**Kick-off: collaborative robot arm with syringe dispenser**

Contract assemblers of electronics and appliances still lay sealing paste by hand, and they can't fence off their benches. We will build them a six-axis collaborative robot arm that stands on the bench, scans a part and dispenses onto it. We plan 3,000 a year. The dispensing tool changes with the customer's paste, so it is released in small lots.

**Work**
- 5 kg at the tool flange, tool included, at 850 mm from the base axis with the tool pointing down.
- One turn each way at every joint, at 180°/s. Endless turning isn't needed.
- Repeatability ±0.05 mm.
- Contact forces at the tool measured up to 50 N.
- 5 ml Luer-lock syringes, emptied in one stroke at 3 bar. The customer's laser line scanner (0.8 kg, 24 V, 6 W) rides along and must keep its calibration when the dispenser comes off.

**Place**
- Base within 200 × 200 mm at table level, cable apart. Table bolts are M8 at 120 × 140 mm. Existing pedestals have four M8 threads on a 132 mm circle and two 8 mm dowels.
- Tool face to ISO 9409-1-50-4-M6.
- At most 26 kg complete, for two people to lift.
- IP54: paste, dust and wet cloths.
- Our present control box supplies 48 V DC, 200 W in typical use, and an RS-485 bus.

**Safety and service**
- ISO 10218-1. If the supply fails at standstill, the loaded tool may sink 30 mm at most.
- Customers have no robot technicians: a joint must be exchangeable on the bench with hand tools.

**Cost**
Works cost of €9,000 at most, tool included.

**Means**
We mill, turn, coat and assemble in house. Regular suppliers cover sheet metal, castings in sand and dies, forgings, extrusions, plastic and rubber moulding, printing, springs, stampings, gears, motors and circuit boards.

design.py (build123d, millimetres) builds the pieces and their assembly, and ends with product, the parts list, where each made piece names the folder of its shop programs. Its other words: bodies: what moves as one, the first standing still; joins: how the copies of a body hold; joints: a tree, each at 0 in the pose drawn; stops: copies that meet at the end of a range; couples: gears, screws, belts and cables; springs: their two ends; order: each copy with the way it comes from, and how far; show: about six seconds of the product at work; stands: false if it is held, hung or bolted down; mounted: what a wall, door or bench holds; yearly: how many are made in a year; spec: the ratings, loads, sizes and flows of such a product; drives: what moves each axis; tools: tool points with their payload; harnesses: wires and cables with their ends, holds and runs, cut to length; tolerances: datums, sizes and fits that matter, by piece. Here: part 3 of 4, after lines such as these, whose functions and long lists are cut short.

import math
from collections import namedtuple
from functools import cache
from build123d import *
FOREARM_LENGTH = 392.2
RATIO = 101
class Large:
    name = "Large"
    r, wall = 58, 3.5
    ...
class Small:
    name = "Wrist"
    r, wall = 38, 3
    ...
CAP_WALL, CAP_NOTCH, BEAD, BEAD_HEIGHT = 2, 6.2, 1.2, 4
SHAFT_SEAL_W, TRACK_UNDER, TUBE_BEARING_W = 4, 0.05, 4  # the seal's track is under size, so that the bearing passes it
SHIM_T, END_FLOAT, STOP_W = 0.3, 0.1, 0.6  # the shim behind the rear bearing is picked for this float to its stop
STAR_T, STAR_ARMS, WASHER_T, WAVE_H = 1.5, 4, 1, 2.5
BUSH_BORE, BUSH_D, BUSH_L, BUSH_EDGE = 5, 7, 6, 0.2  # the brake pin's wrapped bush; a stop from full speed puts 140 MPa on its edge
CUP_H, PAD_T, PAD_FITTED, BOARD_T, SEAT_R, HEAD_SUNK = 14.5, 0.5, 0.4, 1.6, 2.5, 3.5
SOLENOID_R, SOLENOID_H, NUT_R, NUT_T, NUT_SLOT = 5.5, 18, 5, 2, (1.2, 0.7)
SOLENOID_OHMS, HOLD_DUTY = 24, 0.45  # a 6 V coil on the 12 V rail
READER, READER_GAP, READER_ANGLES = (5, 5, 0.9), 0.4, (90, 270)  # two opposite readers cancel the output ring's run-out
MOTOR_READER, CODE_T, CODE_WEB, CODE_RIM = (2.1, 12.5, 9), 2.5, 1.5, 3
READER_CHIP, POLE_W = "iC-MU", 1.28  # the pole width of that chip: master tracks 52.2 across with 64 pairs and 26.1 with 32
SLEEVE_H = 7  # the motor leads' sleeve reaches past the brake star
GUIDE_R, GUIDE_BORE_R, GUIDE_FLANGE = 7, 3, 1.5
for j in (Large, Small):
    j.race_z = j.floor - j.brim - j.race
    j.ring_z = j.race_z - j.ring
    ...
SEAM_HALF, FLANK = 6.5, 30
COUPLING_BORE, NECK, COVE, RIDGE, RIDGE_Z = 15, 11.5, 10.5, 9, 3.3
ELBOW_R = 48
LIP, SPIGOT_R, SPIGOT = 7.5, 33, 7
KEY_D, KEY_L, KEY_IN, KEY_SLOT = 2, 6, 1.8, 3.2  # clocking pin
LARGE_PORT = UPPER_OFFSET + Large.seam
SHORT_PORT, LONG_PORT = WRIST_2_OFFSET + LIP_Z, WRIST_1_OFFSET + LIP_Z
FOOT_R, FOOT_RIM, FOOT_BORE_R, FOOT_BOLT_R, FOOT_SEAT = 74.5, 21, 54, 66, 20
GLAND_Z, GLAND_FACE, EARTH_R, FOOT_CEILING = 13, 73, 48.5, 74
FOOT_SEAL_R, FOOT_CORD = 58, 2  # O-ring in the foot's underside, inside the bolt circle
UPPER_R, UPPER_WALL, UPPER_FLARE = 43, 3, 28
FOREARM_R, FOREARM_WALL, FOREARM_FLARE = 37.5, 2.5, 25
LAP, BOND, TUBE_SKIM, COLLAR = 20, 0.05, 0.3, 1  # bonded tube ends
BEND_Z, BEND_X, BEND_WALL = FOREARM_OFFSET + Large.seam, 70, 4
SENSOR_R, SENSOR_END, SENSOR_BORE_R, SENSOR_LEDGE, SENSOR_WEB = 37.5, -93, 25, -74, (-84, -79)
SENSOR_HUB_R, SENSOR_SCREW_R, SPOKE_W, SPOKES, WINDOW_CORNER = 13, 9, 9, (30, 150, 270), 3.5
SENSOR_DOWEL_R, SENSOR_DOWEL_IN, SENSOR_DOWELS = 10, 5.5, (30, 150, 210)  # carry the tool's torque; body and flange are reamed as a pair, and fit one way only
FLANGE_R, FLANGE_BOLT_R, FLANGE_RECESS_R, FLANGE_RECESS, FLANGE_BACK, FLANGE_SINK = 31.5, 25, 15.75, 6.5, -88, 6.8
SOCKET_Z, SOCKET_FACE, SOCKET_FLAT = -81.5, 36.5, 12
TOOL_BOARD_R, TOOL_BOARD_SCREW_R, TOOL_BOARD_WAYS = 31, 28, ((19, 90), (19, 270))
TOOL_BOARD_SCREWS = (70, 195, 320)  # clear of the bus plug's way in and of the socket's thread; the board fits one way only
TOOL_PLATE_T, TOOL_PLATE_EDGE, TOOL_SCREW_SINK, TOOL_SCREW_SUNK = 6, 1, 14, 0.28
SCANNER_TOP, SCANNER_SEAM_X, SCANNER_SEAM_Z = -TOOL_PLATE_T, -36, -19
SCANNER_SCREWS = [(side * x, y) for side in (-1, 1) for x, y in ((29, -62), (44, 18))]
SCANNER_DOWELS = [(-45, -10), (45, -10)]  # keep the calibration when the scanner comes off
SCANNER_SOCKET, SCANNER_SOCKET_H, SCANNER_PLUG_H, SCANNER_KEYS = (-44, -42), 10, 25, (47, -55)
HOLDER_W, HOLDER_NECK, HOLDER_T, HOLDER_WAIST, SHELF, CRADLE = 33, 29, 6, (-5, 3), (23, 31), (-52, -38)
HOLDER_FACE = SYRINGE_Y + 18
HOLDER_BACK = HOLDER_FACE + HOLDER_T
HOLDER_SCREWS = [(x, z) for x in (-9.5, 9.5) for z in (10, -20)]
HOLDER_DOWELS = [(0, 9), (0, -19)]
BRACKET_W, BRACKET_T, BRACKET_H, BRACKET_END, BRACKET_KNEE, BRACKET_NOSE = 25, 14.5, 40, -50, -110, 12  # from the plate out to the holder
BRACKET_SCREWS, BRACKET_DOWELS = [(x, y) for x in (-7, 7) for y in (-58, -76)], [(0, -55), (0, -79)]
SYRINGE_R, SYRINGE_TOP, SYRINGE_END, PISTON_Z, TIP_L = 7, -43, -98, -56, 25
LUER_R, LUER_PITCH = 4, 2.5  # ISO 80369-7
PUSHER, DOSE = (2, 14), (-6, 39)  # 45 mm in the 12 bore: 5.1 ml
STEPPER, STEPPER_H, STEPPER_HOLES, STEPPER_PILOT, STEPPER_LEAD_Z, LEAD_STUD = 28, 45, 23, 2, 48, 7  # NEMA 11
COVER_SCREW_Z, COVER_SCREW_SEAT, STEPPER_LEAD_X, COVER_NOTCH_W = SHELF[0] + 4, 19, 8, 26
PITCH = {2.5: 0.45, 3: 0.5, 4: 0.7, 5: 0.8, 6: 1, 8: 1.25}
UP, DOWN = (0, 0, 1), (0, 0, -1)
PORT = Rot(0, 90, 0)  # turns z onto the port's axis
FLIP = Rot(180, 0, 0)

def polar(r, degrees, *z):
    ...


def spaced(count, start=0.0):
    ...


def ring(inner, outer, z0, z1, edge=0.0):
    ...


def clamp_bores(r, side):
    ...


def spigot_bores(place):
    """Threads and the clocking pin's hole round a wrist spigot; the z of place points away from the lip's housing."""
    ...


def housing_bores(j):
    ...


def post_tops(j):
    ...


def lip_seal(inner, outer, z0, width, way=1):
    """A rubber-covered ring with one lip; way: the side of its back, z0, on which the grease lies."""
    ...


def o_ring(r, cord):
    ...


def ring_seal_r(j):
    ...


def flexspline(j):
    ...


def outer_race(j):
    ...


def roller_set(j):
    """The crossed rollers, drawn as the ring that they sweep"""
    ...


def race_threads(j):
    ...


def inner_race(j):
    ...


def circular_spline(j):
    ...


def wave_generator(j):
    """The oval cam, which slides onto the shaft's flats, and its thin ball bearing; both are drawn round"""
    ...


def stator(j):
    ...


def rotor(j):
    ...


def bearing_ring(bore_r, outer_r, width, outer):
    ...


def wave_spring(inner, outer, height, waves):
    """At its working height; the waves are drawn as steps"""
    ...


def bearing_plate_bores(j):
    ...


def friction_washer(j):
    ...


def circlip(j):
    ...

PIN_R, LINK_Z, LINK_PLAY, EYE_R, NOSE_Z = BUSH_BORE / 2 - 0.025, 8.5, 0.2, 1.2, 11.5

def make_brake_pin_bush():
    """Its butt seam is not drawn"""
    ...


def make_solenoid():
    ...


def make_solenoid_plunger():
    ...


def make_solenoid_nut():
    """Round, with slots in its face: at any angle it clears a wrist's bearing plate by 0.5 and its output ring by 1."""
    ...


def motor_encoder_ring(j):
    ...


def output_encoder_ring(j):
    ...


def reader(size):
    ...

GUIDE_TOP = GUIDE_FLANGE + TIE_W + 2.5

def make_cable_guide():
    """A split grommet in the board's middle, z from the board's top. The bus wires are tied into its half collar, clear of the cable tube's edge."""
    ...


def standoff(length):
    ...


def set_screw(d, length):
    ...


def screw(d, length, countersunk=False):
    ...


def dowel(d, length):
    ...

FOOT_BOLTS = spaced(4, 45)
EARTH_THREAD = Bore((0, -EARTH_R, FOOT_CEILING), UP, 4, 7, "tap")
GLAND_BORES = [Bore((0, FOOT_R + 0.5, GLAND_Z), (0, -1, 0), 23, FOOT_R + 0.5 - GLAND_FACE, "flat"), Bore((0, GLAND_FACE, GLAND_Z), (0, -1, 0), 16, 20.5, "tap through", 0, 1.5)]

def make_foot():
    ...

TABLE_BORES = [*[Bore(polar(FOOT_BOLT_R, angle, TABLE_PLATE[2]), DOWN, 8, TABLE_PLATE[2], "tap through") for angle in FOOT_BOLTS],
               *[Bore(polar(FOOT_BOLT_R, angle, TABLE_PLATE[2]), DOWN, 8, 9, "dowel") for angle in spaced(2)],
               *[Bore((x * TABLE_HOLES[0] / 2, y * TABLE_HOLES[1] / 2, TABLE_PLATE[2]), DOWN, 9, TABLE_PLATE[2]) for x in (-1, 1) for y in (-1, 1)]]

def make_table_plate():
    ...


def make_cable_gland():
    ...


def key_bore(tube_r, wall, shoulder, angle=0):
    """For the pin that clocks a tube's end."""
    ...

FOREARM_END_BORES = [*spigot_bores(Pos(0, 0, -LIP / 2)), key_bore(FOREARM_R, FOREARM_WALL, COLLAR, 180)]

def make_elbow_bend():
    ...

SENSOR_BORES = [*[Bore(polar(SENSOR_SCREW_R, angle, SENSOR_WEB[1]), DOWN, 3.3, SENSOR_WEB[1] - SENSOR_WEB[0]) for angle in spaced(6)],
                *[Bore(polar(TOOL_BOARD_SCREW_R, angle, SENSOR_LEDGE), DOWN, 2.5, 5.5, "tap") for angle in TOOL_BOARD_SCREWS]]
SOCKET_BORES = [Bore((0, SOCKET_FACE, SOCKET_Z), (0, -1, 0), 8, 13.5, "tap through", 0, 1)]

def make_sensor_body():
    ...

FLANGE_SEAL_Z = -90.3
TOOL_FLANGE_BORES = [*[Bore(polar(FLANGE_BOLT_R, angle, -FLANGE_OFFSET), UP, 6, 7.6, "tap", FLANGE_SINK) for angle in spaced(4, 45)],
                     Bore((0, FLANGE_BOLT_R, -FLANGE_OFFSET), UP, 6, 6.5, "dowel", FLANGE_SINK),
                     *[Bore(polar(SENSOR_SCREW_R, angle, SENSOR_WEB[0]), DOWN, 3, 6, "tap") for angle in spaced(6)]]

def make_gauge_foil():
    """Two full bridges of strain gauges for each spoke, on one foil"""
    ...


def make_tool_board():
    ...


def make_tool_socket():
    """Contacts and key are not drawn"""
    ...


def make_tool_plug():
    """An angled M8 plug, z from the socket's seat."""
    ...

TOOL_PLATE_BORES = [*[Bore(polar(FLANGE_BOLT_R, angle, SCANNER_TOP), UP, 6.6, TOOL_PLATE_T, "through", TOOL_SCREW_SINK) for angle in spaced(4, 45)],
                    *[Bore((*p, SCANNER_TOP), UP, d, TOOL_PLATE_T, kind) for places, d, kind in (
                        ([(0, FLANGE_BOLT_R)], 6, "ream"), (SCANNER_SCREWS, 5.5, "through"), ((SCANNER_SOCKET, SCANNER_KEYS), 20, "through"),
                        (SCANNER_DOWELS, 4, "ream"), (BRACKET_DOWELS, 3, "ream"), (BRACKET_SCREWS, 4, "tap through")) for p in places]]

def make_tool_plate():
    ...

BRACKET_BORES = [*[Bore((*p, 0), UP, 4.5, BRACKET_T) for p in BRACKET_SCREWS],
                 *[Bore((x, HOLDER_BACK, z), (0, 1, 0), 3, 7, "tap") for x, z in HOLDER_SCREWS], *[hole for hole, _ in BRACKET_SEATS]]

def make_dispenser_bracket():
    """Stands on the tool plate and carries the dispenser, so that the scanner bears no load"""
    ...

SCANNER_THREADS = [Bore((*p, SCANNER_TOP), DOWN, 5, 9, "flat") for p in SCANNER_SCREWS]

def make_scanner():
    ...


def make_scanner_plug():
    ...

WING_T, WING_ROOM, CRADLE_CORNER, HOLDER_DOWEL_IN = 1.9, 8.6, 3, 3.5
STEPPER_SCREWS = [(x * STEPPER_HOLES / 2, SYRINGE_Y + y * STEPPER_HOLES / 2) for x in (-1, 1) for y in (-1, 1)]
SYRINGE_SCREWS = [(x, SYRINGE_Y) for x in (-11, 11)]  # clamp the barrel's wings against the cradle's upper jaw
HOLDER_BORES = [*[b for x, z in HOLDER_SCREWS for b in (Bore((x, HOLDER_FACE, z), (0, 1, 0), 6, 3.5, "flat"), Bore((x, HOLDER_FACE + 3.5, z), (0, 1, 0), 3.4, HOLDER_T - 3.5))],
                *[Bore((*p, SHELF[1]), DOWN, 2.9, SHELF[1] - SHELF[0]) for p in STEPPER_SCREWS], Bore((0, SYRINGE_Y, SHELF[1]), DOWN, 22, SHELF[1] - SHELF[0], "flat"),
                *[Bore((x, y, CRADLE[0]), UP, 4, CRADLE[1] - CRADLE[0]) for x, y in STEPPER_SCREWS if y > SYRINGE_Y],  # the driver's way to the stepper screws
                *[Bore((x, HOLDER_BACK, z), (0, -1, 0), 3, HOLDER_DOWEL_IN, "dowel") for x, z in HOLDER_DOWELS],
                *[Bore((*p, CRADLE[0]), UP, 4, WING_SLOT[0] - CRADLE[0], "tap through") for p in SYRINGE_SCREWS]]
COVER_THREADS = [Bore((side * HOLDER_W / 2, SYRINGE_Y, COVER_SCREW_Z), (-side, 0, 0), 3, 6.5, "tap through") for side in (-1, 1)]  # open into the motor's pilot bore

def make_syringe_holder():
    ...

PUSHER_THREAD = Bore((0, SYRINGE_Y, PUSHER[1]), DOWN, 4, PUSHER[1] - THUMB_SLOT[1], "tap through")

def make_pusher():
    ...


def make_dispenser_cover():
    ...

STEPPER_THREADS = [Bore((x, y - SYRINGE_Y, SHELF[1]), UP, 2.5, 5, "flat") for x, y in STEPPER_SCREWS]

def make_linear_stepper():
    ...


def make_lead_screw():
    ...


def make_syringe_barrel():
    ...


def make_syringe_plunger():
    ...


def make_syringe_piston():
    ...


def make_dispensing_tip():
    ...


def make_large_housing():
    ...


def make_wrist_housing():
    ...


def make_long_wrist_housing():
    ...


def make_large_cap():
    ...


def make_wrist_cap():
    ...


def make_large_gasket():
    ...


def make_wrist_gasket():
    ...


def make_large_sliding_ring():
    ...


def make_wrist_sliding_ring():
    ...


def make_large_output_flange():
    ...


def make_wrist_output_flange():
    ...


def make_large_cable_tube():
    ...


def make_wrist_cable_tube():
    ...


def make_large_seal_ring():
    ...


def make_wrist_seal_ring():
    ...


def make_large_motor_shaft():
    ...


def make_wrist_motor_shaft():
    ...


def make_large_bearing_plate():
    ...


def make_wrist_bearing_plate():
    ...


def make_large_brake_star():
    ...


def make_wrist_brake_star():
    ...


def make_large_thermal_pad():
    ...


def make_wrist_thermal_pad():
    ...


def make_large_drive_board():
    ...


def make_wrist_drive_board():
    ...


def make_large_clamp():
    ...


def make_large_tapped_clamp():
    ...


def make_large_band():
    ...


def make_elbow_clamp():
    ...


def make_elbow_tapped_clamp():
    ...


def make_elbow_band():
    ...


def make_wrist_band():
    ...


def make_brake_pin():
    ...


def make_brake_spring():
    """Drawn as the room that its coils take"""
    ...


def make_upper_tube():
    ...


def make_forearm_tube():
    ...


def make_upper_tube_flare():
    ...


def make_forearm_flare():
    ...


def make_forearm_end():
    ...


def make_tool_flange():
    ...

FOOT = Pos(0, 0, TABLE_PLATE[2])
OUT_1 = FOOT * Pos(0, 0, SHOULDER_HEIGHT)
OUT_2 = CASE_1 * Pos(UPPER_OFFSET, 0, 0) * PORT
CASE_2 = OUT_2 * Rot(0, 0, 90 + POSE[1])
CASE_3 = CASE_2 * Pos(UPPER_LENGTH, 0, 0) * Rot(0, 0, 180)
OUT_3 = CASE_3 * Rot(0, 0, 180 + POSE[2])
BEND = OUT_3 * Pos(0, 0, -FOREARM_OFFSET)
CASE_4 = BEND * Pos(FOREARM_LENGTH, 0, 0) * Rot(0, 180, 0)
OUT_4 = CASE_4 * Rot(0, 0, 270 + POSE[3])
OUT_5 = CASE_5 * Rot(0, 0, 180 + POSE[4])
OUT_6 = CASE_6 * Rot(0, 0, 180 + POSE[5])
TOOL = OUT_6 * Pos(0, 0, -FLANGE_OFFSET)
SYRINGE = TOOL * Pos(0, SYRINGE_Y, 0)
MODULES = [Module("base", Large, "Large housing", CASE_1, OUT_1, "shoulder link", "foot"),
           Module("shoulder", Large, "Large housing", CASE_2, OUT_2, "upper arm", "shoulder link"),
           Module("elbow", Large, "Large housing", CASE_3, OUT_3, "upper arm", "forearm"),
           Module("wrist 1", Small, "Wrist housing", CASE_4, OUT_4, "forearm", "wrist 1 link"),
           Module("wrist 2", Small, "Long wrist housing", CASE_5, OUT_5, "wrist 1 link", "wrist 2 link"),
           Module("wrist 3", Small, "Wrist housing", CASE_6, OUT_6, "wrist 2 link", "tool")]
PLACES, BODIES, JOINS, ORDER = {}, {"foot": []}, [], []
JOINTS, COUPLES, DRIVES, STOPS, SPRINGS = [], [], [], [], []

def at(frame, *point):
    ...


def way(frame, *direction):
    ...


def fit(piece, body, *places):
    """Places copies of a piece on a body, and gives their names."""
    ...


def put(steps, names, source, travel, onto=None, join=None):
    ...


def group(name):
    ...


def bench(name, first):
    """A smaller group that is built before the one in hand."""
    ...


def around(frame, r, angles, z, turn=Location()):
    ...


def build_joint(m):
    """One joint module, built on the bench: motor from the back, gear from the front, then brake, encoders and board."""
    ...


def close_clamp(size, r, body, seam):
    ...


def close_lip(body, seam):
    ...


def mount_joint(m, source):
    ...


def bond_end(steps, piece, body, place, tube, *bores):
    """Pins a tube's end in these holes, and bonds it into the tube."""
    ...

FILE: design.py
def build_arm():
    for m in MODULES:
        build_joint(m)
        shell = ORDER[-1]["steps"][0]["put"]
        put(ORDER[-1]["steps"], fit(m.size.name + " sliding ring", m.case_body, m.case), way(m.case, *DOWN), 30, shell, "press")

    upper, fore = CASE_2 * PORT, BEND * PORT
    steps = group("upper tube")
    tube = fit("Upper tube", "upper arm", upper * Pos(0, 0, LARGE_PORT + UPPER_FLARE))
    steps.append({"put": tube})
    for case in (CASE_2, CASE_3):
        bond_end(steps, "Upper tube flare", "upper arm", case * PORT * Pos(0, 0, LARGE_PORT), tube, key_bore(UPPER_R, UPPER_WALL, UPPER_FLARE))
    steps, wrist_seam = group("forearm tube"), CASE_4 * PORT * Pos(0, 0, SHORT_PORT - LIP / 2)
    tube = fit("Forearm tube", "forearm", fore * Pos(0, 0, BEND_X + FOREARM_FLARE))
    steps.append({"put": tube})
    bond_end(steps, "Forearm flare", "forearm", fore * Pos(0, 0, BEND_X), tube, key_bore(FOREARM_R, FOREARM_WALL, FOREARM_FLARE))
    bond_end(steps, "Forearm end", "forearm", wrist_seam * Pos(0, 0, LIP / 2), tube, *FOREARM_END_BORES[-2:])

    steps, up, down = group("tool flange unit"), way(OUT_6, *UP), way(OUT_6, *DOWN)
    body = fit("Sensor body", "tool", OUT_6)
    steps.append({"put": body})
    put(steps, fit("Gauge foil", "tool", OUT_6 * Pos(0, 0, SENSOR_WEB[1])), up, 50, body, "glue")
    flange = fit("Tool flange", "tool", OUT_6)
    aside = bench("sealed flange", flange)
    for place in around(OUT_6, SENSOR_DOWEL_R, SENSOR_DOWELS, SENSOR_WEB[0] - SENSOR_DOWEL_IN):
        put(aside, fit("Sensor dowel", "tool", place), up, 20, flange, "press")
    put(aside, fit("Flange O-ring", "tool", OUT_6 * Pos(0, 0, FLANGE_SEAL_Z)), up, 20)
    put(steps, ["@sealed flange"], down, 30)
    put(steps, fit("Sensor screw", "tool", *around(OUT_6, SENSOR_SCREW_R, spaced(6), SENSOR_WEB[1])), up, 50)
    socket = OUT_6 * Pos(0, SOCKET_FACE, SOCKET_Z) * Rot(-90, 0, 0)
    put(steps, fit("Tool socket", "tool", socket), way(socket, *UP), 20)
    put(steps, fit("Tool board", "tool", OUT_6 * Pos(0, 0, SENSOR_LEDGE)), up, 50)
    put(steps, fit("Tool board screw", "tool", *around(OUT_6, TOOL_BOARD_SCREW_R, TOOL_BOARD_SCREWS, SENSOR_LEDGE + BOARD_T)), up, 50)

    steps = group("foot")
    steps.append({"put": fit("Foot", "foot", FOOT)})
    put(steps, fit("Cable gland", "foot", FOOT * Pos(0, GLAND_FACE, GLAND_Z) * Rot(-90, 0, 0)), [0, 1, 0], 30)
    put(steps, fit("Earth screw", "foot", FOOT * Pos(0, -EARTH_R, FOOT_CEILING - 0.8) * FLIP), DOWN, 90)
    put(steps, fit("Foot O-ring", "foot", FOOT * Pos(0, 0, 0.375 * FOOT_CORD)), DOWN, 30)
    plate = fit("Table plate", "foot", Location())
    ORDER.append({"put": plate})
    for place in around(FOOT, FOOT_BOLT_R, spaced(2), -9):
        put(ORDER, fit("Foot dowel", "foot", place), UP, 30, plate, "press")
    put(ORDER, ["@foot"], UP, 30)
    put(ORDER, fit("Foot bolt", "foot", *around(FOOT, FOOT_BOLT_R, FOOT_BOLTS, FOOT_SEAT)), UP, 120)

    seam, port = Pos(0, 0, Large.seam), PORT * Pos(0, 0, LARGE_PORT)
    mount_joint(MODULES[0], UP)
    close_clamp("Large", Large.r, "foot", OUT_1 * seam)
    mount_joint(MODULES[1], way(CASE_2, *UP))
    close_clamp("Large", Large.r, "shoulder link", OUT_2 * seam)
    put(ORDER, ["@upper tube"], way(upper, *UP), 40)
    close_clamp("Large", Large.r, "upper arm", CASE_2 * port)
    mount_joint(MODULES[2], way(upper, *UP))
    close_clamp("Large", Large.r, "upper arm", CASE_3 * port)
    put(ORDER, fit("Elbow bend", "forearm", BEND), way(BEND, *DOWN), 40)
    close_clamp("Large", Large.r, "forearm", OUT_3 * seam)
    put(ORDER, ["@forearm tube"], way(fore, *UP), 40)
    close_clamp("Elbow", ELBOW_R, "forearm", fore * Pos(0, 0, BEND_X))
    mount_joint(MODULES[3], way(fore, *UP))
    close_lip("forearm", wrist_seam)
    mount_joint(MODULES[4], way(OUT_4, *DOWN))
    close_lip("wrist 1 link", OUT_4 * Pos(0, 0, Small.seam))
    mount_joint(MODULES[5], way(OUT_5, *DOWN))
    close_lip("wrist 2 link", OUT_5 * Pos(0, 0, Small.seam))
    put(ORDER, ["@tool flange unit"], down, 40)
    close_lip("tool", OUT_6 * Pos(0, 0, Small.seam))

    for names in BANDS:
        ORDER.append({"put": names, "in_place": "opened"})  # a closed ring: it waits stretched on the housing, and is slid over the closed seam
    for m in MODULES:
        j, back = m.size, way(m.case, *UP)
        put(ORDER, fit(j.name + " cap", m.case_body, m.case), back, 70)
        put(ORDER, fit("Cap screw", m.case_body, *[m.case * Pos(x, y, z + CAP_WALL) for x, y, z in post_tops(j)]), back, 30)


def build_tool():
    up, down, ahead = way(TOOL, *UP), way(TOOL, *DOWN), way(TOOL, 0, -1, 0)
    steps, plate = group("tool plate"), fit("Tool plate", "tool", TOOL)
    steps.append({"put": plate})
    put(steps, fit("Tool dowel", "tool", TOOL * Pos(0, FLANGE_BOLT_R, -5)), up, 30, plate, "press")
    for x, y in SCANNER_DOWELS:
        put(steps, fit("Scanner dowel", "tool", TOOL * Pos(x, y, SCANNER_TOP - 4)), down, 20, plate, "press")
    for x, y in BRACKET_DOWELS:
        put(steps, fit("Bracket dowel", "tool", TOOL * Pos(x, y, -4)), up, 20, plate, "press")

    steps = group("dispensing head")  # goes on and off as one; plate and scanner stay on the flange
    steps.append({"put": fit("Dispenser bracket", "tool", TOOL)})
    holder = fit("Syringe holder", "tool", TOOL)
    aside = bench("dispenser", holder)
    for x, z in HOLDER_DOWELS:
        put(aside, fit("Holder dowel", "tool", TOOL * Pos(x, HOLDER_BACK - HOLDER_DOWEL_IN, z) * Rot(-90, 0, 0)), way(TOOL, 0, 1, 0), 20, holder, "press")
    motor = put(aside, fit("Linear stepper", "tool", SYRINGE) + fit("Lead screw", "plunger", SYRINGE), up, 40)
    put(aside, fit("Stepper screw", "tool", *[TOOL * Pos(x, y, SHELF[0]) * FLIP for x, y in STEPPER_SCREWS]), down, 20)
    put(steps, ["@dispenser"], ahead, 30)
    put(steps, fit("Holder screw", "tool", *[TOOL * Pos(x, HOLDER_FACE + 3.5, z) * Rot(90, 0, 0) for x, z in HOLDER_SCREWS]), ahead, 50)
    put(steps, fit("Pusher", "plunger", TOOL), down, 15)
    put(steps, fit("Dispenser cover", "tool", SYRINGE), up, 110)
    for side in (-90, 90):
        place = SYRINGE * Pos(0, 0, COVER_SCREW_Z) * Rot(0, side, 0) * Pos(0, 0, COVER_SCREW_SEAT)
        put(steps, fit("Cover screw", "tool", place), way(place, *UP), 15)

    put(ORDER, ["@tool plate"], down, 30)
    put(ORDER, fit("Tool screw", "tool", *around(TOOL, FLANGE_BOLT_R, spaced(4, 45), SCANNER_TOP + TOOL_SCREW_SUNK, FLIP)), down, 30)
    put(ORDER, fit("Scanner", "tool", TOOL), down, 30)
    for x, y in SCANNER_SCREWS:  # wrist 3 is turned to bring each out from under its port
        ORDER.append({"put": fit("Scanner screw", "tool", TOOL * Pos(x, y, 0)), "path": [way(TOOL, 0, 0, 20), way(TOOL, x, y, 0)]})
    put(ORDER, ["@dispensing head"], up, 15)
    put(ORDER, fit("Bracket screw", "tool", *[TOOL * Pos(x, y, BRACKET_T) for x, y in BRACKET_SCREWS]), up, 25)
    put(ORDER, fit("Scanner plug", "tool", TOOL * Pos(*SCANNER_SOCKET, SCANNER_TOP)), up, 15)
    put(ORDER, fit("Tool plug", "tool", TOOL_PLUG), way(TOOL_PLUG, *UP), 15)
    put(ORDER, fit("Syringe barrel", "tool", SYRINGE) + fit("Syringe plunger", "plunger", SYRINGE) + fit("Syringe piston", "plunger", SYRINGE), ahead, 40)
    put(ORDER, fit("Syringe screw", "tool", *[TOOL * Pos(x, y, SYRINGE_TOP - WING_T - 6) * FLIP for x, y in SYRINGE_SCREWS]), down, 20)
    put(ORDER, fit("Dispensing tip", "tool", SYRINGE), down, 20)
    JOINTS.append({"name": "dose", "type": "slide", "on": "tool", "moves": "plunger", "at": at(SYRINGE, 0, 0, 0), "axis": down, "range": list(DOSE)})
    DRIVES.append({"joint": "dose", "by": motor, "rated": 60, "peak": 90, "speed": 20})
    STOPS.extend({"joint": "dose", "at": end, "between": motor} for end in DOSE)


BANDS = []
TOOL_PLUG = OUT_6 * Pos(0, SOCKET_FACE, SOCKET_Z) * Rot(-90, 0, 0) * Rot(0, 0, -30)
build_arm()
build_tool()


def copies(piece, shape):
    return [place * shape for place in PLACES[piece]]


if __name__ == "__main__":
    assembly = Compound(children=[
        *copies("Solenoid", make_solenoid()),  # Solenoid
        *copies("Solenoid plunger", make_solenoid_plunger()),  # Solenoid plunger
        *copies("Solenoid nut", make_solenoid_nut()),  # Solenoid nut
        *copies("Encoder reader", reader(READER)),  # Encoder reader
        *copies("Motor encoder reader", reader(MOTOR_READER)),  # Motor encoder reader
        *copies("Cable guide", make_cable_guide()),  # Cable guide
        *copies("Foot", make_foot()),  # Foot
        *copies("Table plate", make_table_plate()),  # Table plate
        *copies("Cable gland", make_cable_gland()),  # Cable gland
        *copies("Elbow bend", make_elbow_bend()),  # Elbow bend
        *copies("Sensor body", make_sensor_body()),  # Sensor body
        *copies("Gauge foil", make_gauge_foil()),  # Gauge foil
        *copies("Tool board", make_tool_board()),  # Tool board
        *copies("Tool socket", make_tool_socket()),  # Tool socket
        *copies("Tool plug", make_tool_plug()),  # Tool plug
        *copies("Tool plate", make_tool_plate()),  # Tool plate
        *copies("Scanner", make_scanner()),  # Scanner
        *copies("Scanner plug", make_scanner_plug()),  # Scanner plug
        *copies("Dispenser bracket", make_dispenser_bracket()),  # Dispenser bracket
        *copies("Syringe holder", make_syringe_holder()),  # Syringe holder
        *copies("Pusher", make_pusher()),  # Pusher
        *copies("Dispenser cover", make_dispenser_cover()),  # Dispenser cover
        *copies("Linear stepper", make_linear_stepper()),  # Linear stepper
        *copies("Lead screw", make_lead_screw()),  # Lead screw
        *copies("Syringe barrel", make_syringe_barrel()),  # Syringe barrel
        *copies("Syringe plunger", make_syringe_plunger()),  # Syringe plunger
        *copies("Syringe piston", make_syringe_piston()),  # Syringe piston
        *copies("Dispensing tip", make_dispensing_tip()),  # Dispensing tip
        *copies("Large housing", make_large_housing()),  # Large housing
        *copies("Wrist housing", make_wrist_housing()),  # Wrist housing
        *copies("Long wrist housing", make_long_wrist_housing()),  # Long wrist housing
        *copies("Large cap", make_large_cap()),  # Large cap
        *copies("Wrist cap", make_wrist_cap()),  # Wrist cap
        *copies("Large gasket", make_large_gasket()),  # Large gasket
        *copies("Wrist gasket", make_wrist_gasket()),  # Wrist gasket
        *copies("Large sliding ring", make_large_sliding_ring()),  # Large sliding ring
        *copies("Wrist sliding ring", make_wrist_sliding_ring()),  # Wrist sliding ring
        *copies("Large output flange", make_large_output_flange()),  # Large output flange
        *copies("Wrist output flange", make_wrist_output_flange()),  # Wrist output flange
        *copies("Large cable tube", make_large_cable_tube()),  # Large cable tube
        *copies("Wrist cable tube", make_wrist_cable_tube()),  # Wrist cable tube
        *copies("Large seal ring", make_large_seal_ring()),  # Large seal ring
        *copies("Wrist seal ring", make_wrist_seal_ring()),  # Wrist seal ring
        *copies("Large motor shaft", make_large_motor_shaft()),  # Large motor shaft
        *copies("Wrist motor shaft", make_wrist_motor_shaft()),  # Wrist motor shaft
        *copies("Large bearing plate", make_large_bearing_plate()),  # Large bearing plate
        *copies("Wrist bearing plate", make_wrist_bearing_plate()),  # Wrist bearing plate
        *copies("Large brake star", make_large_brake_star()),  # Large brake star
        *copies("Wrist brake star", make_wrist_brake_star()),  # Wrist brake star
        *copies("Large thermal pad", make_large_thermal_pad()),  # Large thermal pad
        *copies("Wrist thermal pad", make_wrist_thermal_pad()),  # Wrist thermal pad
        *copies("Large drive board", make_large_drive_board()),  # Large drive board
        *copies("Wrist drive board", make_wrist_drive_board()),  # Wrist drive board
        *copies("Large clamp", make_large_clamp()),  # Large clamp
        *copies("Large tapped clamp", make_large_tapped_clamp()),  # Large tapped clamp
        *copies("Large band", make_large_band()),  # Large band
        *copies("Elbow clamp", make_elbow_clamp()),  # Elbow clamp
        *copies("Elbow tapped clamp", make_elbow_tapped_clamp()),  # Elbow tapped clamp
        *copies("Elbow band", make_elbow_band()),  # Elbow band
        *copies("Wrist band", make_wrist_band()),  # Wrist band
        *copies("Brake pin", make_brake_pin()),  # Brake pin
        *copies("Brake spring", make_brake_spring()),  # Brake spring
        *copies("Upper tube", make_upper_tube()),  # Upper tube
        *copies("Forearm tube", make_forearm_tube()),  # Forearm tube
        *copies("Upper tube flare", make_upper_tube_flare()),  # Upper tube flare
        *copies("Forearm flare", make_forearm_flare()),  # Forearm flare
        *copies("Forearm end", make_forearm_end()),  # Forearm end
        *copies("Tool flange", make_tool_flange()),  # Tool flange
        *copies("Large flexspline", flexspline(Large)),  # Large flexspline
        *copies("Large outer race", outer_race(Large)),  # Large outer race
        *copies("Large crossed rollers", roller_set(Large)),  # Large crossed rollers
        *copies("Large inner race", inner_race(Large)),  # Large inner race

        *copies("Large circular spline", circular_spline(Large)),  # Large circular spline
        *copies("Large wave generator", wave_generator(Large)),  # Large wave generator
        *copies("Large stator", stator(Large)),  # Large stator
        *copies("Large rotor", rotor(Large)),  # Large rotor
        *copies("Large bearing outer ring", bearing_ring(Large.shaft_r, Large.bearing_r, Large.bearing_w, True)),  # Large bearing outer ring
        *copies("Large bearing inner ring", bearing_ring(Large.shaft_r, Large.bearing_r, Large.bearing_w, False)),  # Large bearing inner ring
        *copies("Large bearing shim", ring(Large.shim_r, Large.bearing_r - 0.05, 0, SHIM_T)),  # Large bearing shim
        *copies("Large preload washer", wave_spring(Large.shim_r, Large.bearing_r - STOP_W - 0.15, Large.preload, 4)),  # Large preload washer
        *copies("Large shaft seal", lip_seal(Large.shaft_r - TRACK_UNDER, Large.shaft_seal_r, Large.floor + SHAFT_SEAL_W, SHAFT_SEAL_W, -1)),  # Large shaft seal
        *copies("Large output seal", lip_seal(Large.skirt_r, Large.seal_r, Large.race_z - Large.seal_w, Large.seal_w)),  # Large output seal
        *copies("Large tube seal", lip_seal(Large.tube_r - 0.005, Large.tube_seal_r, Large.cam_z + Large.tube_seal_w, Large.tube_seal_w, -1)),  # Large tube seal
        *copies("Large tube bearing outer ring", bearing_ring(Large.tube_r, Large.tube_bearing_r, TUBE_BEARING_W, True)),  # Large tube bearing outer ring
        *copies("Large tube bearing inner ring", bearing_ring(Large.tube_r, Large.tube_bearing_r, TUBE_BEARING_W, False)),  # Large tube bearing inner ring
        *copies("Large friction washer", friction_washer(Large)),  # Large friction washer
        *copies("Large brake wave spring", wave_spring(Large.end_r + 0.3, Large.washer_r, WAVE_H, Large.brake_waves)),  # Large brake wave spring
        *copies("Large circlip", circlip(Large)),  # Large circlip
        *copies("Large motor encoder ring", motor_encoder_ring(Large)),  # Large motor encoder ring
        *copies("Large output encoder ring", output_encoder_ring(Large)),  # Large output encoder ring
        *copies("Large brim O-ring", o_ring(Large.ring_r, Large.cord)),  # Large brim O-ring
        *copies("Large spline O-ring", o_ring(ring_seal_r(Large), Large.cord)),  # Large spline O-ring
        *copies("Large gear screw", screw(Large.m, Large.gear_screw)),  # Large gear screw
        *copies("Large output screw", screw(Large.m, Large.ring_screw)),  # Large output screw
        *copies("Wrist flexspline", flexspline(Small)),  # Wrist flexspline
        *copies("Wrist outer race", outer_race(Small)),  # Wrist outer race
        *copies("Wrist crossed rollers", roller_set(Small)),  # Wrist crossed rollers
        *copies("Wrist inner race", inner_race(Small)),  # Wrist inner race
        *copies("Wrist circular spline", circular_spline(Small)),  # Wrist circular spline
        *copies("Wrist wave generator", wave_generator(Small)),  # Wrist wave generator
        *copies("Wrist stator", stator(Small)),  # Wrist stator
        *copies("Wrist rotor", rotor(Small)),  # Wrist rotor
        *copies("Wrist bearing outer ring", bearing_ring(Small.shaft_r, Small.bearing_r, Small.bearing_w, True)),  # Wrist bearing outer ring
        *copies("Wrist bearing inner ring", bearing_ring(Small.shaft_r, Small.bearing_r, Small.bearing_w, False)),  # Wrist bearing inner ring
        *copies("Wrist bearing shim", ring(Small.shim_r, Small.bearing_r - 0.05, 0, SHIM_T)),  # Wrist bearing shim
        *copies("Wrist preload washer", wave_spring(Small.shim_r, Small.bearing_r - STOP_W - 0.15, Small.preload, 4)),  # Wrist preload washer
        *copies("Wrist shaft seal", lip_seal(Small.shaft_r - TRACK_UNDER, Small.shaft_seal_r, Small.floor + SHAFT_SEAL_W, SHAFT_SEAL_W, -1)),  # Wrist shaft seal
        *copies("Wrist output seal", lip_seal(Small.skirt_r, Small.seal_r, Small.race_z - Small.seal_w, Small.seal_w)),  # Wrist output seal
        *copies("Wrist tube seal", lip_seal(Small.tube_r - 0.005, Small.tube_seal_r, Small.cam_z + Small.tube_seal_w, Small.tube_seal_w, -1)),  # Wrist tube seal
        *copies("Wrist tube bearing outer ring", bearing_ring(Small.tube_r, Small.tube_bearing_r, TUBE_BEARING_W, True)),  # Wrist tube bearing outer ring
        *copies("Wrist tube bearing inner ring", bearing_ring(Small.tube_r, Small.tube_bearing_r, TUBE_BEARING_W, False)),  # Wrist tube bearing inner ring
        *copies("Wrist friction washer", friction_washer(Small)),  # Wrist friction washer
        *copies("Wrist brake wave spring", wave_spring(Small.end_r + 0.3, Small.washer_r, WAVE_H, Small.brake_waves)),  # Wrist brake wave spring
        *copies("Wrist circlip", circlip(Small)),  # Wrist circlip
        *copies("Wrist motor encoder ring", motor_encoder_ring(Small)),  # Wrist motor encoder ring
        *copies("Wrist output encoder ring", output_encoder_ring(Small)),  # Wrist output encoder ring
        *copies("Wrist brim O-ring", o_ring(Small.ring_r, Small.cord)),  # Wrist brim O-ring
        *copies("Wrist spline O-ring", o_ring(ring_seal_r(Small), Small.cord)),  # Wrist spline O-ring
        *copies("Wrist gear screw", screw(Small.m, Small.gear_screw)),  # Wrist gear screw
        *copies("Wrist output screw", screw(Small.m, Small.ring_screw)),  # Wrist output screw
        *copies("Brake pin bush", make_brake_pin_bush()),  # Brake pin bush
        *copies("Standoff 22", standoff(22)),  # Standoff 22
        *copies("Standoff 32", standoff(32)),  # Standoff 32
        *copies("Flange O-ring", o_ring(31.25, 1.5)),  # Flange O-ring
        *copies("Foot O-ring", o_ring(FOOT_SEAL_R, FOOT_CORD)),  # Foot O-ring
        *copies("Cap screw", screw(3, 6)),  # Cap screw
        *copies("Clamp screw", screw(4, 16)),  # Clamp screw
        *copies("Wrist screw", screw(2.5, 8, True)),  # Wrist screw
        *copies("Sensor screw", screw(3, 10)),  # Sensor screw
        *copies("Tool board screw", screw(2.5, 6)),  # Tool board screw
        *copies("Earth screw", screw(4, 6)),  # Earth screw
        *copies("Foot bolt", screw(8, 30)),  # Foot bolt
        *copies("Tool screw", screw(6, 12, True)),  # Tool screw
        *copies("Scanner screw", screw(5, 12)),  # Scanner screw
        *copies("Bracket screw", screw(4, 20)),  # Bracket screw
        *copies("Holder screw", screw(3, 8)),  # Holder screw
        *copies("Stepper screw", screw(2.5, 12)),  # Stepper screw
        *copies("Clocking pin", dowel(KEY_D, KEY_L)),  # Clocking pin
        *copies("Cover screw", screw(3, 8)),  # Cover screw
        *copies("Syringe screw", set_screw(4, 6)),  # Syringe screw
        *copies("Plate screw", screw(3, 20)),  # Plate screw
        *copies("Drive board screw", screw(2.5, 6)),  # Drive board screw
        *copies("Cross pin", dowel(1, 4)),  # Cross pin
        *copies("Scanner dowel", dowel(4, 10)),  # Scanner dowel
        *copies("Bracket dowel", dowel(3, 8)),  # Bracket dowel
        *copies("Holder dowel", dowel(3, 8)),  # Holder dowel
        *copies("Sensor dowel", dowel(3, 10)),  # Sensor dowel
        *copies("Foot dowel", dowel(8, 16)),  # Foot dowel
        *copies("Tool dowel", dowel(6, 10)),  # Tool dowel
    ])


# ---- Product
def made(name, material, finish, **more):
    return {name: {"folder": name.lower().replace(" ", "_"), "material": material, "finish": finish, **more}}


def bought(name, sold_as, material, finish, grams, **more):
    return {name: {"bought": sold_as, "material": material, "finish": finish, "grams": grams, **more}}


def threads(bores, every=False):
    return [{"male": False, "d": b.d, "pitch": b.pitch or PITCH[b.d], "from": list(b.at), "to": list(Vector(b.at) + Vector(b.along) * b.depth)}
            for b in bores if every or b.kind.startswith("tap")]


def axial_thread(male, d, pitch, z0, z1):
    return {"male": male, "d": d, "pitch": pitch, "from": [0, 0, z0], "to": [0, 0, z1]}


BAR, CAST, GREY, SILVER = "aluminium 6061-T6", "aluminium A356", "#6e6e6c paint", "brushed aluminium"


def joint_pieces(j, grams):
    n, g = j.name, iter(grams)
    gear = f"strain wave reducer, high-torque hat-type unit {j.gear} with crossed roller bearing, {RATIO} to 1, {j.rated} N m average"
    motor = f"frameless torque motor {2 * j.stator_r:g} x {j.stack}, 48 V, {j.motor_torque} N m"
    bearing = f"thin section ball bearing {j.bearing}-ZZ, {2 * j.shaft_r:g} x {2 * j.bearing_r:g} x {j.bearing_w}"
    tube_bearing = f"thin section ball bearing {j.tube_bearing}-ZZ, {2 * j.tube_r:g} x {2 * j.tube_bearing_r:g} x {TUBE_BEARING_W}"
    return {
        **made(n + " cap", "PP", "#92c8e6 plastic"),
        **made(n + " gasket", "foam", "black rubber"),  # closed-cell EPDM with acrylic adhesive on the housing's side, so that the cap comes off alone
        **made(n + " sliding ring", "PTFE", "#555555 plastic"),
        **made(n + " output flange", "aluminium 7075-T6", "aluminium", threads=threads(spigot_bores(Pos(0, 0, j.seam))) * (j is Small)),
        **made(n + " cable tube", "alloy steel 42CrMo4", "bright steel"),
        **made(n + " seal ring", BAR, "aluminium"),
        **made(n + " motor shaft", "alloy steel 42CrMo4", "bright steel"),
        **made(n + " bearing plate", BAR, "aluminium", threads=threads(bearing_plate_bores(j))),
        **made(n + " brake star", "spring steel", "grey steel"),
        **made(n + " thermal pad", "silicone", "grey rubber"),
        **made(n + " drive board", "FR4", "green"),
        **bought(n + " flexspline", gear, "alloy steel", "bright steel", next(g)),
        **bought(n + " outer race", gear, "bearing steel", "grey steel", next(g)),
        **bought(n + " crossed rollers", gear, "bearing steel", "bright steel", next(g)),
        **bought(n + " inner race", gear, "bearing steel", "grey steel", next(g), threads=threads(race_threads(j), True)),
        **bought(n + " circular spline", gear, "ductile iron", "blackened steel", next(g)),
        **bought(n + " wave generator", gear, "bearing steel", "bright steel", next(g)),
        **bought(n + " stator", motor, "electrical steel and copper", "copper", next(g)),
        **bought(n + " rotor", motor, "NdFeB on steel", "nickel", next(g)),
        **bought(n + " bearing outer ring", bearing, "bearing steel", "bright steel", next(g)),
        **bought(n + " bearing inner ring", bearing, "bearing steel", "bright steel", next(g)),
        **bought(n + " bearing shim", f"shim ring {2 * j.shim_r:g} x {2 * j.bearing_r:g} x {SHIM_T}", "spring steel", "bright steel", next(g)),
        **bought(n + " preload washer", f"narrow wave washer, bore {2 * j.shim_r:g}, {j.preload_force} N at {j.preload} mm", "spring steel", "blackened steel", next(g)),
        **bought(n + " shaft seal", f"rotary shaft seal {2 * j.shaft_r:g} x {2 * j.shaft_seal_r:g} x {SHAFT_SEAL_W}", "rubber NBR", "black rubber", next(g)),
        **bought(n + " output seal", f"rotary shaft seal {2 * j.skirt_r:g} x {2 * j.seal_r:g} x {j.seal_w}", "rubber NBR", "black rubber", next(g)),
        **bought(n + " tube seal", f"rotary shaft seal {2 * j.tube_r:g} x {2 * j.tube_seal_r:g} x {j.tube_seal_w}", "rubber NBR", "black rubber", next(g)),
        **bought(n + " tube bearing outer ring", tube_bearing, "bearing steel", "bright steel", next(g)),
        **bought(n + " tube bearing inner ring", tube_bearing, "bearing steel", "bright steel", next(g)),
        **bought(n + " friction washer", f"friction washer for slip hubs {2 * j.end_r:g} x {2 * j.washer_r} x {WASHER_T}, bore with two flats, dry lining on steel, friction 0.35",
                 "steel", "dark grey steel", next(g)),
        **bought(n + " brake wave spring", f"crest-to-crest wave spring washer {2 * j.end_r:g} x {2 * j.washer_r}, {j.brake_force} N at {WAVE_H} mm, {j.brake_rate} N/mm",
                 "spring steel", "blackened steel", next(g)),
        **bought(n + " circlip", f"external circlip {2 * j.end_r:g} x {j.clip_t}, spiral type without lugs", "spring steel", "blackened steel", next(g), flexible=True),
        **bought(n + " motor encoder ring", f"magnetic encoder ring {2 * j.code_r:g}, 2 mm poles on the rim, bore {2 * j.end_r:g} with two flats", "stainless steel 430", "dark grey steel", next(g)),
        **bought(n + " output encoder ring", f"magnetic encoder ring {2 * j.code_r - 1:g}, nonius tracks of {j.pole_pairs} and {j.pole_pairs - 1} pole pairs on the face, "
                 f"master poles {POLE_W} mm, steel hub with bore {2 * j.tube_seat_r:g} H6 and stop lip", "stainless steel 430", "blackened steel", next(g)),
        n + " brim O-ring": {"bought": f"ORING {2 * j.ring_r - j.cord:g}x{j.cord}"},
        n + " spline O-ring": {"bought": f"ORING {2 * ring_seal_r(j) - j.cord:g}x{j.cord}"},
        n + " gear screw": {"bought": f"ISO4762 M{j.m}x{j.gear_screw}"},
        n + " output screw": {"bought": f"ISO4762 M{j.m}x{j.ring_screw}"},
    }


SOLENOID = f"tubular pull solenoid 11 x 18, {SOLENOID_OHMS} ohms, 6 V 1.5 W without end, 12 V at 25% duty, coil class 130 C, stroke 4, forked plunger"
LINEAR_STEPPER = "linear stepper actuator NEMA 11 with lead screw and built-in driver, 24 V 12 W, 60 N"
PIECES = {
    **made("Table plate", BAR, "#27406b anodised aluminium", threads=threads(TABLE_BORES)),
    **made("Foot", BAR, SILVER, threads=threads([EARTH_THREAD, *GLAND_BORES])),
    **made("Large housing", CAST, GREY, threads=threads(housing_bores(Large))),
    **made("Wrist housing", CAST, GREY, threads=threads(housing_bores(Small))),
    **made("Long wrist housing", CAST, GREY, threads=threads(housing_bores(Small))),
    **made("Elbow bend", CAST, GREY),
    **{k: v for name in ("Upper tube", "Upper tube flare", "Forearm tube", "Forearm flare") for k, v in made(name, BAR, SILVER).items()},
    **made("Forearm end", BAR, SILVER, threads=threads(FOREARM_END_BORES)),
    **made("Large clamp", "aluminium 7075-T6", "aluminium"),
    **made("Large tapped clamp", "aluminium 7075-T6", "aluminium", threads=threads(clamp_bores(Large.r, -1))),
    **made("Elbow clamp", "aluminium 7075-T6", "aluminium"),
    **made("Elbow tapped clamp", "aluminium 7075-T6", "aluminium", threads=threads(clamp_bores(ELBOW_R, -1))),
    **{k: v for name in ("Large band", "Elbow band", "Wrist band") for k, v in made(name, "rubber NBR", "black rubber").items()},
    **joint_pieces(Large, (120, 490, 45, 380, 175, 130, 462, 160, 10, 5, 0.8, 1, 3, 6, 1.5, 4, 2, 3.5, 5, 1.3, 24, 38)),
    **joint_pieces(Small, (43, 150, 10, 108, 41, 22, 113, 49, 4, 2, 0.4, 0.3, 1.5, 2, 0.4, 1.3, 0.6, 1.2, 1.2, 0.4, 7, 11)),
    **made("Brake pin", "alloy steel 42CrMo4", "bright steel"),
    **made("Brake spring", "spring steel", "bright steel"),
    **made("Cable guide", "rubber NBR", "black rubber"),  # 90 Shore A
    **bought("Brake pin bush", f"wrapped dry bush {BUSH_BORE} x {BUSH_D} x {BUSH_L}, steel back, lined with bronze and PTFE, 250 MPa static", "steel", "zinc steel", 0.84),
    **bought("Solenoid", SOLENOID, "steel and copper", "zinc steel", 10, threads=[axial_thread(True, 8, 0.75, NOSE_Z, CUP_H + BOARD_T)]),
    **bought("Solenoid plunger", SOLENOID, "stainless steel 430", "bright steel", 2),
    **bought("Solenoid nut", "slotted round panel nut M8x0.75, 10 across, 2 thick", "brass", "nickel", 0.5, threads=[axial_thread(False, 8, 0.75, 0, -NUT_T)]),
    **bought("Encoder reader", f"absolute nonius encoder chip {READER_CHIP} for {POLE_W} mm poles, DFN16 5 x 5, 5 V, SPI", "epoxy", "black plastic", 0.07),
    **bought("Motor encoder reader", "incremental magnetic read head RLC2HD on angled pins, 5 V, A and B", "epoxy", "black plastic", 0.6),
    **{k: v for length in (22, 32) for k, v in bought(f"Standoff {length}", f"hexagon standoff M3 x {length}, male-female", "steel", "zinc steel", 0.2 * length,
                                                         threads=[axial_thread(True, 3, PITCH[3], 0, -6), axial_thread(False, 3, PITCH[3], length, length - 7.5)]).items()},
    **made("Sensor body", "aluminium 7075-T6", SILVER, threads=threads([*SENSOR_BORES, *SOCKET_BORES])),
    **made("Tool flange", "aluminium 7075-T6", SILVER, threads=threads(TOOL_FLANGE_BORES)),
    **made("Tool board", "FR4", "green"),
    **bought("Gauge foil", "strain gauge foil, six full bridges of 1000 ohms, compensated for aluminium, with leads", "polyimide", "orange plastic", 0.3),
    **bought("Tool socket", "circular connector M8 A, 8 pins, panel, with leads, 30 V, 1.5 A", "brass, nickel plated", "nickel", 5,
             threads=[axial_thread(True, 8, 1, 0, -7), axial_thread(True, 8, 1, 2.5, 9)]),
    **bought("Cable gland", "EMC cable gland M16 with screen contact spring, for cable of 6 to 10", "brass, nickel plated", "nickel", 24, threads=[axial_thread(True, 16, 1.5, 0, -9)]),
    **made("Tool plate", BAR, SILVER, threads=threads(TOOL_PLATE_BORES)),
    **made("Dispenser bracket", BAR, SILVER, threads=threads(BRACKET_BORES)),
    **made("Syringe holder", BAR, SILVER, threads=threads(HOLDER_BORES + COVER_THREADS)),
    **made("Pusher", "acetal (POM)", "black plastic", threads=threads([PUSHER_THREAD])),
    **made("Dispenser cover", "PA12", "#38353a plastic"),  # dyed
    **bought("Scanner", "laser line scanner, 24 V 6 W", "aluminium", "#3c3d47 paint", 780,
             threads=[*threads(SCANNER_THREADS, True), {"male": True, "d": 12, "pitch": 1, "from": [*SCANNER_SOCKET, SCANNER_TOP + 1], "to": [*SCANNER_SOCKET, SCANNER_TOP + SCANNER_SOCKET_H]}]),
    **bought("Scanner plug", "circular plug M12 A, 4 pins, short", "brass", "brass", 14, threads=[axial_thread(False, 12, 1, 2, SCANNER_SOCKET_H)]),
    **bought("Tool plug", "circular plug M8 A, 8 pins, angled", "TPU", "dark grey plastic", 8, threads=[axial_thread(False, 8, 1, 3.5, 9)]),
    **bought("Linear stepper", LINEAR_STEPPER, "steel and copper", "black paint", 170, threads=threads(STEPPER_THREADS, True)),
    **bought("Lead screw", LINEAR_STEPPER, "stainless steel 303", "bright steel", 18, threads=[axial_thread(True, 4, PITCH[4], PUSHER[1], PUSHER[1] - LEAD_STUD)]),
    **bought("Syringe barrel", "syringe 5 ml, Luer lock", "PP", "clear", 3, threads=[axial_thread(False, 2 * LUER_R, LUER_PITCH, SYRINGE_END - 10, SYRINGE_END - 3)]),
    **bought("Syringe plunger", "syringe 5 ml, Luer lock", "PP", "white plastic", 1.6),
    **bought("Syringe piston", "syringe 5 ml, Luer lock", "rubber", "black rubber", 0.7),
    **bought("Dispensing tip", "tapered dispensing tip, Luer lock", "HDPE", "#d8325a plastic", 0.4, threads=[axial_thread(True, 2 * LUER_R, LUER_PITCH, SYRINGE_END - 9, SYRINGE_END - 3)]),
    "Flange O-ring": {"bought": "ORING 61x1.5"},
    "Foot O-ring": {"bought": f"ORING {2 * FOOT_SEAL_R - FOOT_CORD}x{FOOT_CORD}"},
    # The gear, output and clamp screws are of class 12.9.
    "Cap screw": {"bought": "ISO4762 M3x6", "finish": "stainless steel"},
    "Clamp screw": {"bought": "ISO4762 M4x16"},
    "Wrist screw": {"bought": "ISO10642 M2.5x8"},
    "Sensor screw": {"bought": "ISO4762 M3x10"},
    "Tool board screw": {"bought": "ISO4762 M2.5x6"},
    "Earth screw": {"bought": "ISO4762 M4x6"},
    "Foot bolt": {"bought": "ISO4762 M8x30", "finish": "zinc steel"},
    "Tool screw": {"bought": "ISO10642 M6x12"},
    "Scanner screw": {"bought": "ISO4762 M5x12", "finish": "stainless steel"},
    "Bracket screw": {"bought": "ISO4762 M4x20", "finish": "stainless steel"},
    "Holder screw": {"bought": "ISO4762 M3x8", "finish": "stainless steel"},
    "Stepper screw": {"bought": "ISO4762 M2.5x12", "finish": "stainless steel"},
    "Clocking pin": {"bought": "ISO2338 2x6"},
    "Cover screw": {"bought": "ISO4762 M3x8"},
    "Syringe screw": {"bought": "ISO4026 M4x6", "finish": "stainless steel"},
    "Plate screw": {"bought": "ISO4762 M3x20"},
    "Drive board screw": {"bought": "ISO4762 M2.5x6"},
    "Cross pin": {"bought": "ISO2338 1x4"},
    "Scanner dowel": {"bought": "ISO2338 4x10"},
    "Bracket dowel": {"bought": "ISO2338 3x8"},
    "Holder dowel": {"bought": "ISO2338 3x8"},
    "Sensor dowel": {"bought": "ISO2338 3x10"},
    "Foot dowel": {"bought": "ISO2338 8x16"},
    "Tool dowel": {"bought": "ISO2338 6x10"},
}

# ---- Wiring
# Supply. The control box, a cabinet of its own, gives 48 V (4 A in use, 12 A for a second, behind a slow 8 A fuse) and the RS-485 bus through the base cable.
# Rail and bus run from board to board through the hollow shafts.
#   48 V    base cable > base > shoulder > elbow (two wires a pole, AWG24 at least) > 5 A fuse, J5, AWG24 > wrists 1, 2, 3 (each passes it on through
#           a 3 A fuse and AWG26) > tool board; a suppressor diode on every board
#   12 V    1 A on each drive board, off under 37 V; the supervisor switches it through to gate drivers and brake solenoid (J4, low-side switch with diode)
#   brakes  the motor eases the star off the pin, and the 6 V coil gets the full 12 V (0.5 A) for 0.2 s; its switch then pulses at 45% to hold.
#           With the coil at 100 C it lifts 1.4 N against 0.35 of spring and weight, and holds 0.9 N against 0.6 on 0.9 W
#   5 V     the three encoder readers, which are soldered under the board
#   3.3 V   controller, supervisor, bus transceiver and current amplifiers
#   motors  three half bridges on the joint's own board, J3: 11.8 A peak in the large joints, 4.4 A in the wrists
#   24 V    1 A, fused, from the tool board through the M8 socket: dispenser (12 W), and on from it the scanner (6 W), both on the tool's RS-485
#           the socket's two analogue inputs, which share their pins with that RS-485, are left out
#   bus     a twisted pair from plug to plug; in the base cable it has a screen of its own. A pull-down keeps each transmitter off while its controller is in reset
#   gauges  six full bridges on the tool board's six-channel converter, J3
# Stop. A stop button is signalled over the bus (category 1): the motors brake into the control box's energy absorber, which lies on the arm's side of
# the contactors; then the pins drop and the contactors open. On a silent bus each joint brakes in the same way by itself. On a fault, a lost supply or
# more than 54 V, controller and supervisor each stop the bridge and drop the pin at speed by their own switch; an idle bridge feeds nothing back, the
# star's spring takes its own energy, and its slip the rest.
# Supply lost at standstill: a capacitor on each drive board keeps the supervisor and the bridge's three low-side switches on until the star has met
# its pin, so that the shorted windings slow the fall. It sits behind a diode, past the switched 12 V, and feeds only these: the solenoid gets none,
# and the pin drops at once.
HOLD_AMPS = 12 * HOLD_DUTY / SOLENOID_OHMS
PLUG_HEIGHT = 18  # of a mated Micro-Fit pair
TWIST_SLACK = 5  # between a joint's two ties


def across(m, end, length, socket="shaft"):
    """Holds and runs from a board's plug to the tail of the cable tube: the wires are tied on both sides of the joint, and sleeved between."""
    j, k, ((x, y), _) = m.size, MODULES.index(m), m.size.plugs[socket]
    top, tie = j.board_z + BOARD_T + PLUG_HEIGHT, j.board_z + BOARD_T + GUIDE_TOP / 2
    holds = {"guide": {"tie": f"Cable guide-{k + 1}", "at": at(m.case, 0, 0, tie), "along": way(m.case, *DOWN)},
             "tail": {"tie": f"{j.name} cable tube-{k % 3 + 1}", "at": at(m.out, j.tube_bore_r - GUIDE_BORE_R, 0, j.tie_z), "along": way(m.case, *DOWN)}}
    return holds, [twisted(end, length, at(m.case, x / 2, y / 2, top + 0.33 * math.hypot(x, y)), at(m.case, 0, 0, top - 3), "guide"),
                   {"via": ["guide", round(tie - j.tie_z + TWIST_SLACK), "tail"], "cover": "braid"}]


def port_way(m):
    """From a board's J2 over its edge, and out through the port."""
    j, ((x, y), _) = m.size, m.size.plugs["port"]
    top, edge = j.board_z + BOARD_T + PLUG_HEIGHT, j.way_x + 3.5
    return [at(m.case, *p) for p in (((x + edge) / 2 - 1, y, top + 0.42 * (edge - x)), (edge - 1, 0, top - 2), (edge, 0, j.board_z), (edge + 1.5, 0, j.deck), (edge + 5, 0, 1))]


def plug(m, ref, keyed=None, **more):
    board = f"{m.size.name} drive board-{MODULES.index(m) % 3 + 1}"
    return {"board": board, "ref": ref, **({"keyed": keyed} if keyed else {}), **more}


def bus_plug(m, ref, **more):
    return plug(m, ref, "by the lead's length; both sockets have the same pinout", **more)


LARGE_BUS = {"+48V": (1, 2), "GND": (4, 5), "BUS_A": (3,), "BUS_B": (6,)}
WRIST_BUS = {"+48V": (1,), "GND": (3,), "BUS_A": (2,), "BUS_B": (4,)}
BUS_COLOURS = {"+48V": "red", "GND": "black", "BUS_A": "white", "BUS_B": "blue"}
SUPPLY_NETS, DATA_NETS = ("+48V", "GND"), ("BUS_A", "BUS_B")
BUS_PAIR = "AWG26 PTFE flex twisted pair"  # white with blue, lay 15, from plug to plug
GAUGE_NETS = ["EXC", *[f"G{k}{side}" for k in range(6) for side in ("PN", "NP")[k % 2]], "GND"]
SOCKET_PINS = [("TOOL_A", "white"), ("TOOL_B", "brown"), ("DI1", "green"), ("DI0", "yellow"), ("TOOL_24V", "grey"), ("DO1", "pink"), ("DO0", "blue"), ("GND", "red")]


def bus_wires(pins, size, amps, fused=False):
    """Loose fine-stranded supply wires, and the bus as a twisted pair without a jacket: its six lays between a joint's ties take a turn each way."""
    return [["FUSED>" * (fused and net == "+48V") + net, f"a.{p}", f"b.{p}", *([f"{BUS_PAIR} {colour}", 0.05] if net in DATA_NETS else [f"{size} PTFE flex {colour}", amps])]
            for net, colour in BUS_COLOURS.items() for p in pins[net]]


def twisted(*via):
    """Where the bus has no sleeve and doesn't turn, its pair and the supply wires are laid up together."""
    return {"via": list(via), "cover": "twisted"}


def link(name, after, a, b, via, wires):
    return {"name": name, "after": after, "ends": {"a": a, "b": b}, "runs": [["a", *via, "b"]], "wires": wires}


def lead(copy, frame, place, out, row=(1, 0, 0), **more):
    return {"on": copy, "by": "lead", "at": at(frame, *place), "out": way(frame, *out), "row": way(frame, *row), **more}


def joint_leads(m):
    j, k, case = m.size, MODULES.index(m), m.case
    top, after = j.board_z + BOARD_T + PLUG_HEIGHT, f"@{m.name} board"
    (x, y), (motor, _), (brake, _) = polar(j.lead_r, j.lead_angle), j.plugs["motor"], j.plugs["brake"]
    sleeve = case * Pos(x, y, j.deck + SLEEVE_H + 1)
    phases = lead(f"{j.name} stator-{k % 3 + 1}", sleeve, (0, 0, 0), UP, pins={str(n + 1): at(sleeve, *polar(0.55 * j.sleeve_r, 120 * n, 0)) for n in range(3)})
    coil_top = j.board_z + BOARD_T + SOLENOID_H
    coil = lead(f"Solenoid-{k + 1}", case, (-j.pin_r, -SOLENOID_R, coil_top - 2), (0, -1, 0))
    return [link(m.name + " motor leads", after, phases, plug(m, "J3", fitted_in_place=True), [67, at(case, x, y, top - 4), at(case, (x + motor[0]) / 2, (y + motor[1]) / 2, top + 6)],
                 [[net, f"a.{n + 1}", f"b.{n + 1}", f"{j.phase_wire} {colour}", j.phase_amps]
                  for n, (net, colour) in enumerate(zip("UVW" if j is Large else "WVU", ("brown", "black", "grey")))]),
            link(m.name + " brake leads", after, coil, plug(m, "J4"), [24, at(case, brake[0], -15, coil_top - 2)],
                 [["SAFE_12V", "a.1", "b.1", "AWG28 PTFE red", HOLD_AMPS], ["BRAKE", "a.2", "b.2", "AWG28 PTFE black", HOLD_AMPS]])]


def bus_links():
    def to_tube(m):
        return [port_way(m)[0], at(m.case, 49, 0, 43), at(m.case, LARGE_PORT, 0, 33)]

    def out_of(m, name, a, b, length, onward, wires, socket="shaft", **tapes):
        holds, runs = across(m, "a", length, socket)
        return {"name": name, "after": holds["guide"]["tie"], "ends": {"a": a, "b": b}, "holds": {**holds, **tapes}, "runs": runs + onward, "wires": wires}

    def tape(copy, x, y, after):
        return {"by": "tape", "on": copy, "after": after, "at": at(BEND, x, y, 0), "along": way(BEND, 1, 0, 0)}

    def wrist_link(m, to, length, amps):
        return out_of(m, f"{m.name} to {to.name}", bus_plug(m, "J1", fitted_in_place=True), bus_plug(to, "J2", after=f"@{to.name} joint"), 42,
                      [twisted("tail", length, *port_way(to)[::-1], "b")], bus_wires(WRIST_BUS, "AWG26", amps, True))

    base, shoulder, elbow, wrist_1, wrist_2, wrist_3 = MODULES
    tool_loop = [at(OUT_6, *p) for p in ((-8, 0, -66), (-21, 5, -63), (-16, 21, -62), (0, 26, -62), (16, 20, -65))]  # long enough to plug in before the unit goes on
    return [out_of(shoulder, "base to shoulder", bus_plug(shoulder, "J1"), bus_plug(base, "J2", after="@shoulder joint"), 60,
                   [twisted("tail", 90, *port_way(base)[::-1], "b")], bus_wires(LARGE_BUS, "AWG24", 2)),
            {"name": "shoulder to elbow", "after": "Upper tube flare-2",
             "ends": {"a": bus_plug(shoulder, "J2", after="@upper tube"), "b": bus_plug(elbow, "J2", after="@elbow joint")},
             "holds": {m.name: {"by": "tape", "on": f"Upper tube flare-{k + 1}", "at": at(m.case, LARGE_PORT + UPPER_FLARE + LAP / 2, 0, 34.4), "along": way(CASE_2, 1, 0, 0)}
                       for k, m in enumerate((shoulder, elbow))},
             "runs": [twisted("a", 100, *to_tube(shoulder), "shoulder"), {"via": ["shoulder", 216, "elbow"], "cover": "braid"}, twisted("elbow", 100, *to_tube(elbow)[::-1], "b")],
             "wires": bus_wires(LARGE_BUS, "AWG20", 1.5)},
            out_of(elbow, "elbow to wrist 1", plug(elbow, "J5"), bus_plug(wrist_1, "J2", after="@wrist 1 joint"), 60,
                   [{"via": ["tail", 105, at(BEND, 20, 12, 18), "bend"], "cover": "braid"}, {"via": ["bend", 292, "end"], "cover": "braid"}, twisted("end", 90, *port_way(wrist_1)[-2::-1], "b")],
                   bus_wires(WRIST_BUS, "AWG24", 2.5, True), "wrists",
                   bend=tape("Elbow bend-1", BEND_X - SEAM_HALF, ELBOW_R - COUPLING_BORE - 2, "Elbow bend-1"),
                   end=tape("Forearm end-1", FOREARM_LENGTH - SHORT_PORT + SPIGOT / 2, 23, "@forearm tube")),
            wrist_link(wrist_1, wrist_2, 100, 2),
            wrist_link(wrist_2, wrist_3, 75, 1.3),
            out_of(wrist_3, "wrist 3 to tool", bus_plug(wrist_3, "J1", fitted_in_place=True), {"board": "Tool board-1", "ref": "J1", "out": way(OUT_6, 0, 1, 0)}, 42,
                   [twisted("tail", 110, *tool_loop, "b")], bus_wires(WRIST_BUS, "AWG26", 0.6, True))]


def base_cable():
    """Six metres, with a plug for the control box; its cores twist between gland and guide. The gland bonds its outer screen to the foot all round,
    and the drain wire of the data pair's own screen goes to the earth screw. It is drawn as far as the table"""
    cores = [(net, str(pin), BUS_COLOURS[net]) for net, pins in LARGE_BUS.items() for pin in pins] + [("PE", "7", "green-yellow"), ("SCREEN", "8", "grey")]
    holds, runs = across(MODULES[0], "b", 60)
    return {"name": "base cable", "after": "Cable gland-1",
            "ends": {"box": {"by": "open", "at": [0, 300, 4.5], "out": [0, -1, 0]},
                     "a": {"by": "strip", "at": at(FOOT, 0, FOOT_BORE_R - 10, GLAND_Z), "along": [0, -1, 0]},
                     "b": bus_plug(MODULES[0], "J1", after="@base joint", fitted_in_place=True),
                     "pe": {"on": "Earth screw-1", "by": "ring M4", "at": at(FOOT, 0, -EARTH_R, FOOT_CEILING), "out": [0, 1, 0], "row": list(DOWN), "after": "Earth screw-1", "fitted_in_place": True}},
            "holds": {"gland": {"by": "Cable gland-1", "at": at(FOOT, 0, GLAND_FACE + 7, GLAND_Z), "along": [0, -1, 0]},
                      "guide": {**holds["guide"], "after": "@base joint"}},
            "runs": [["box", 222, "gland", 36, "a"], {"via": ["a", 220, at(FOOT, 8, 10, GLAND_Z + 2), at(FOOT, 0, 0, 40), "guide"], "cover": "braid"}, runs[0],
                     ["a", 120, at(FOOT, 20, 10, 35), at(FOOT, 12, -18, FOOT_CEILING - 6), "pe"]],
            "cables": [{"kind": "5x0.5+2x0.14 screened cable, with the bus as a screened twisted pair with drain wire", "d": 8, "from": "box", "to": "a",
                        "cores": [[net, pin, pin, colour + " 0.14 mm2" * (net in (*DATA_NETS, "SCREEN")), 2 if net in SUPPLY_NETS else 0.05] for net, pin, colour in cores]}],
            "wires": [*bus_wires(LARGE_BUS, "AWG20", 2), ["PE", "a.7", "pe.1", "AWG20 PTFE flex green-yellow"], ["SCREEN>PE", "a.8", "pe.1", "AWG26 PTFE flex grey"]]}
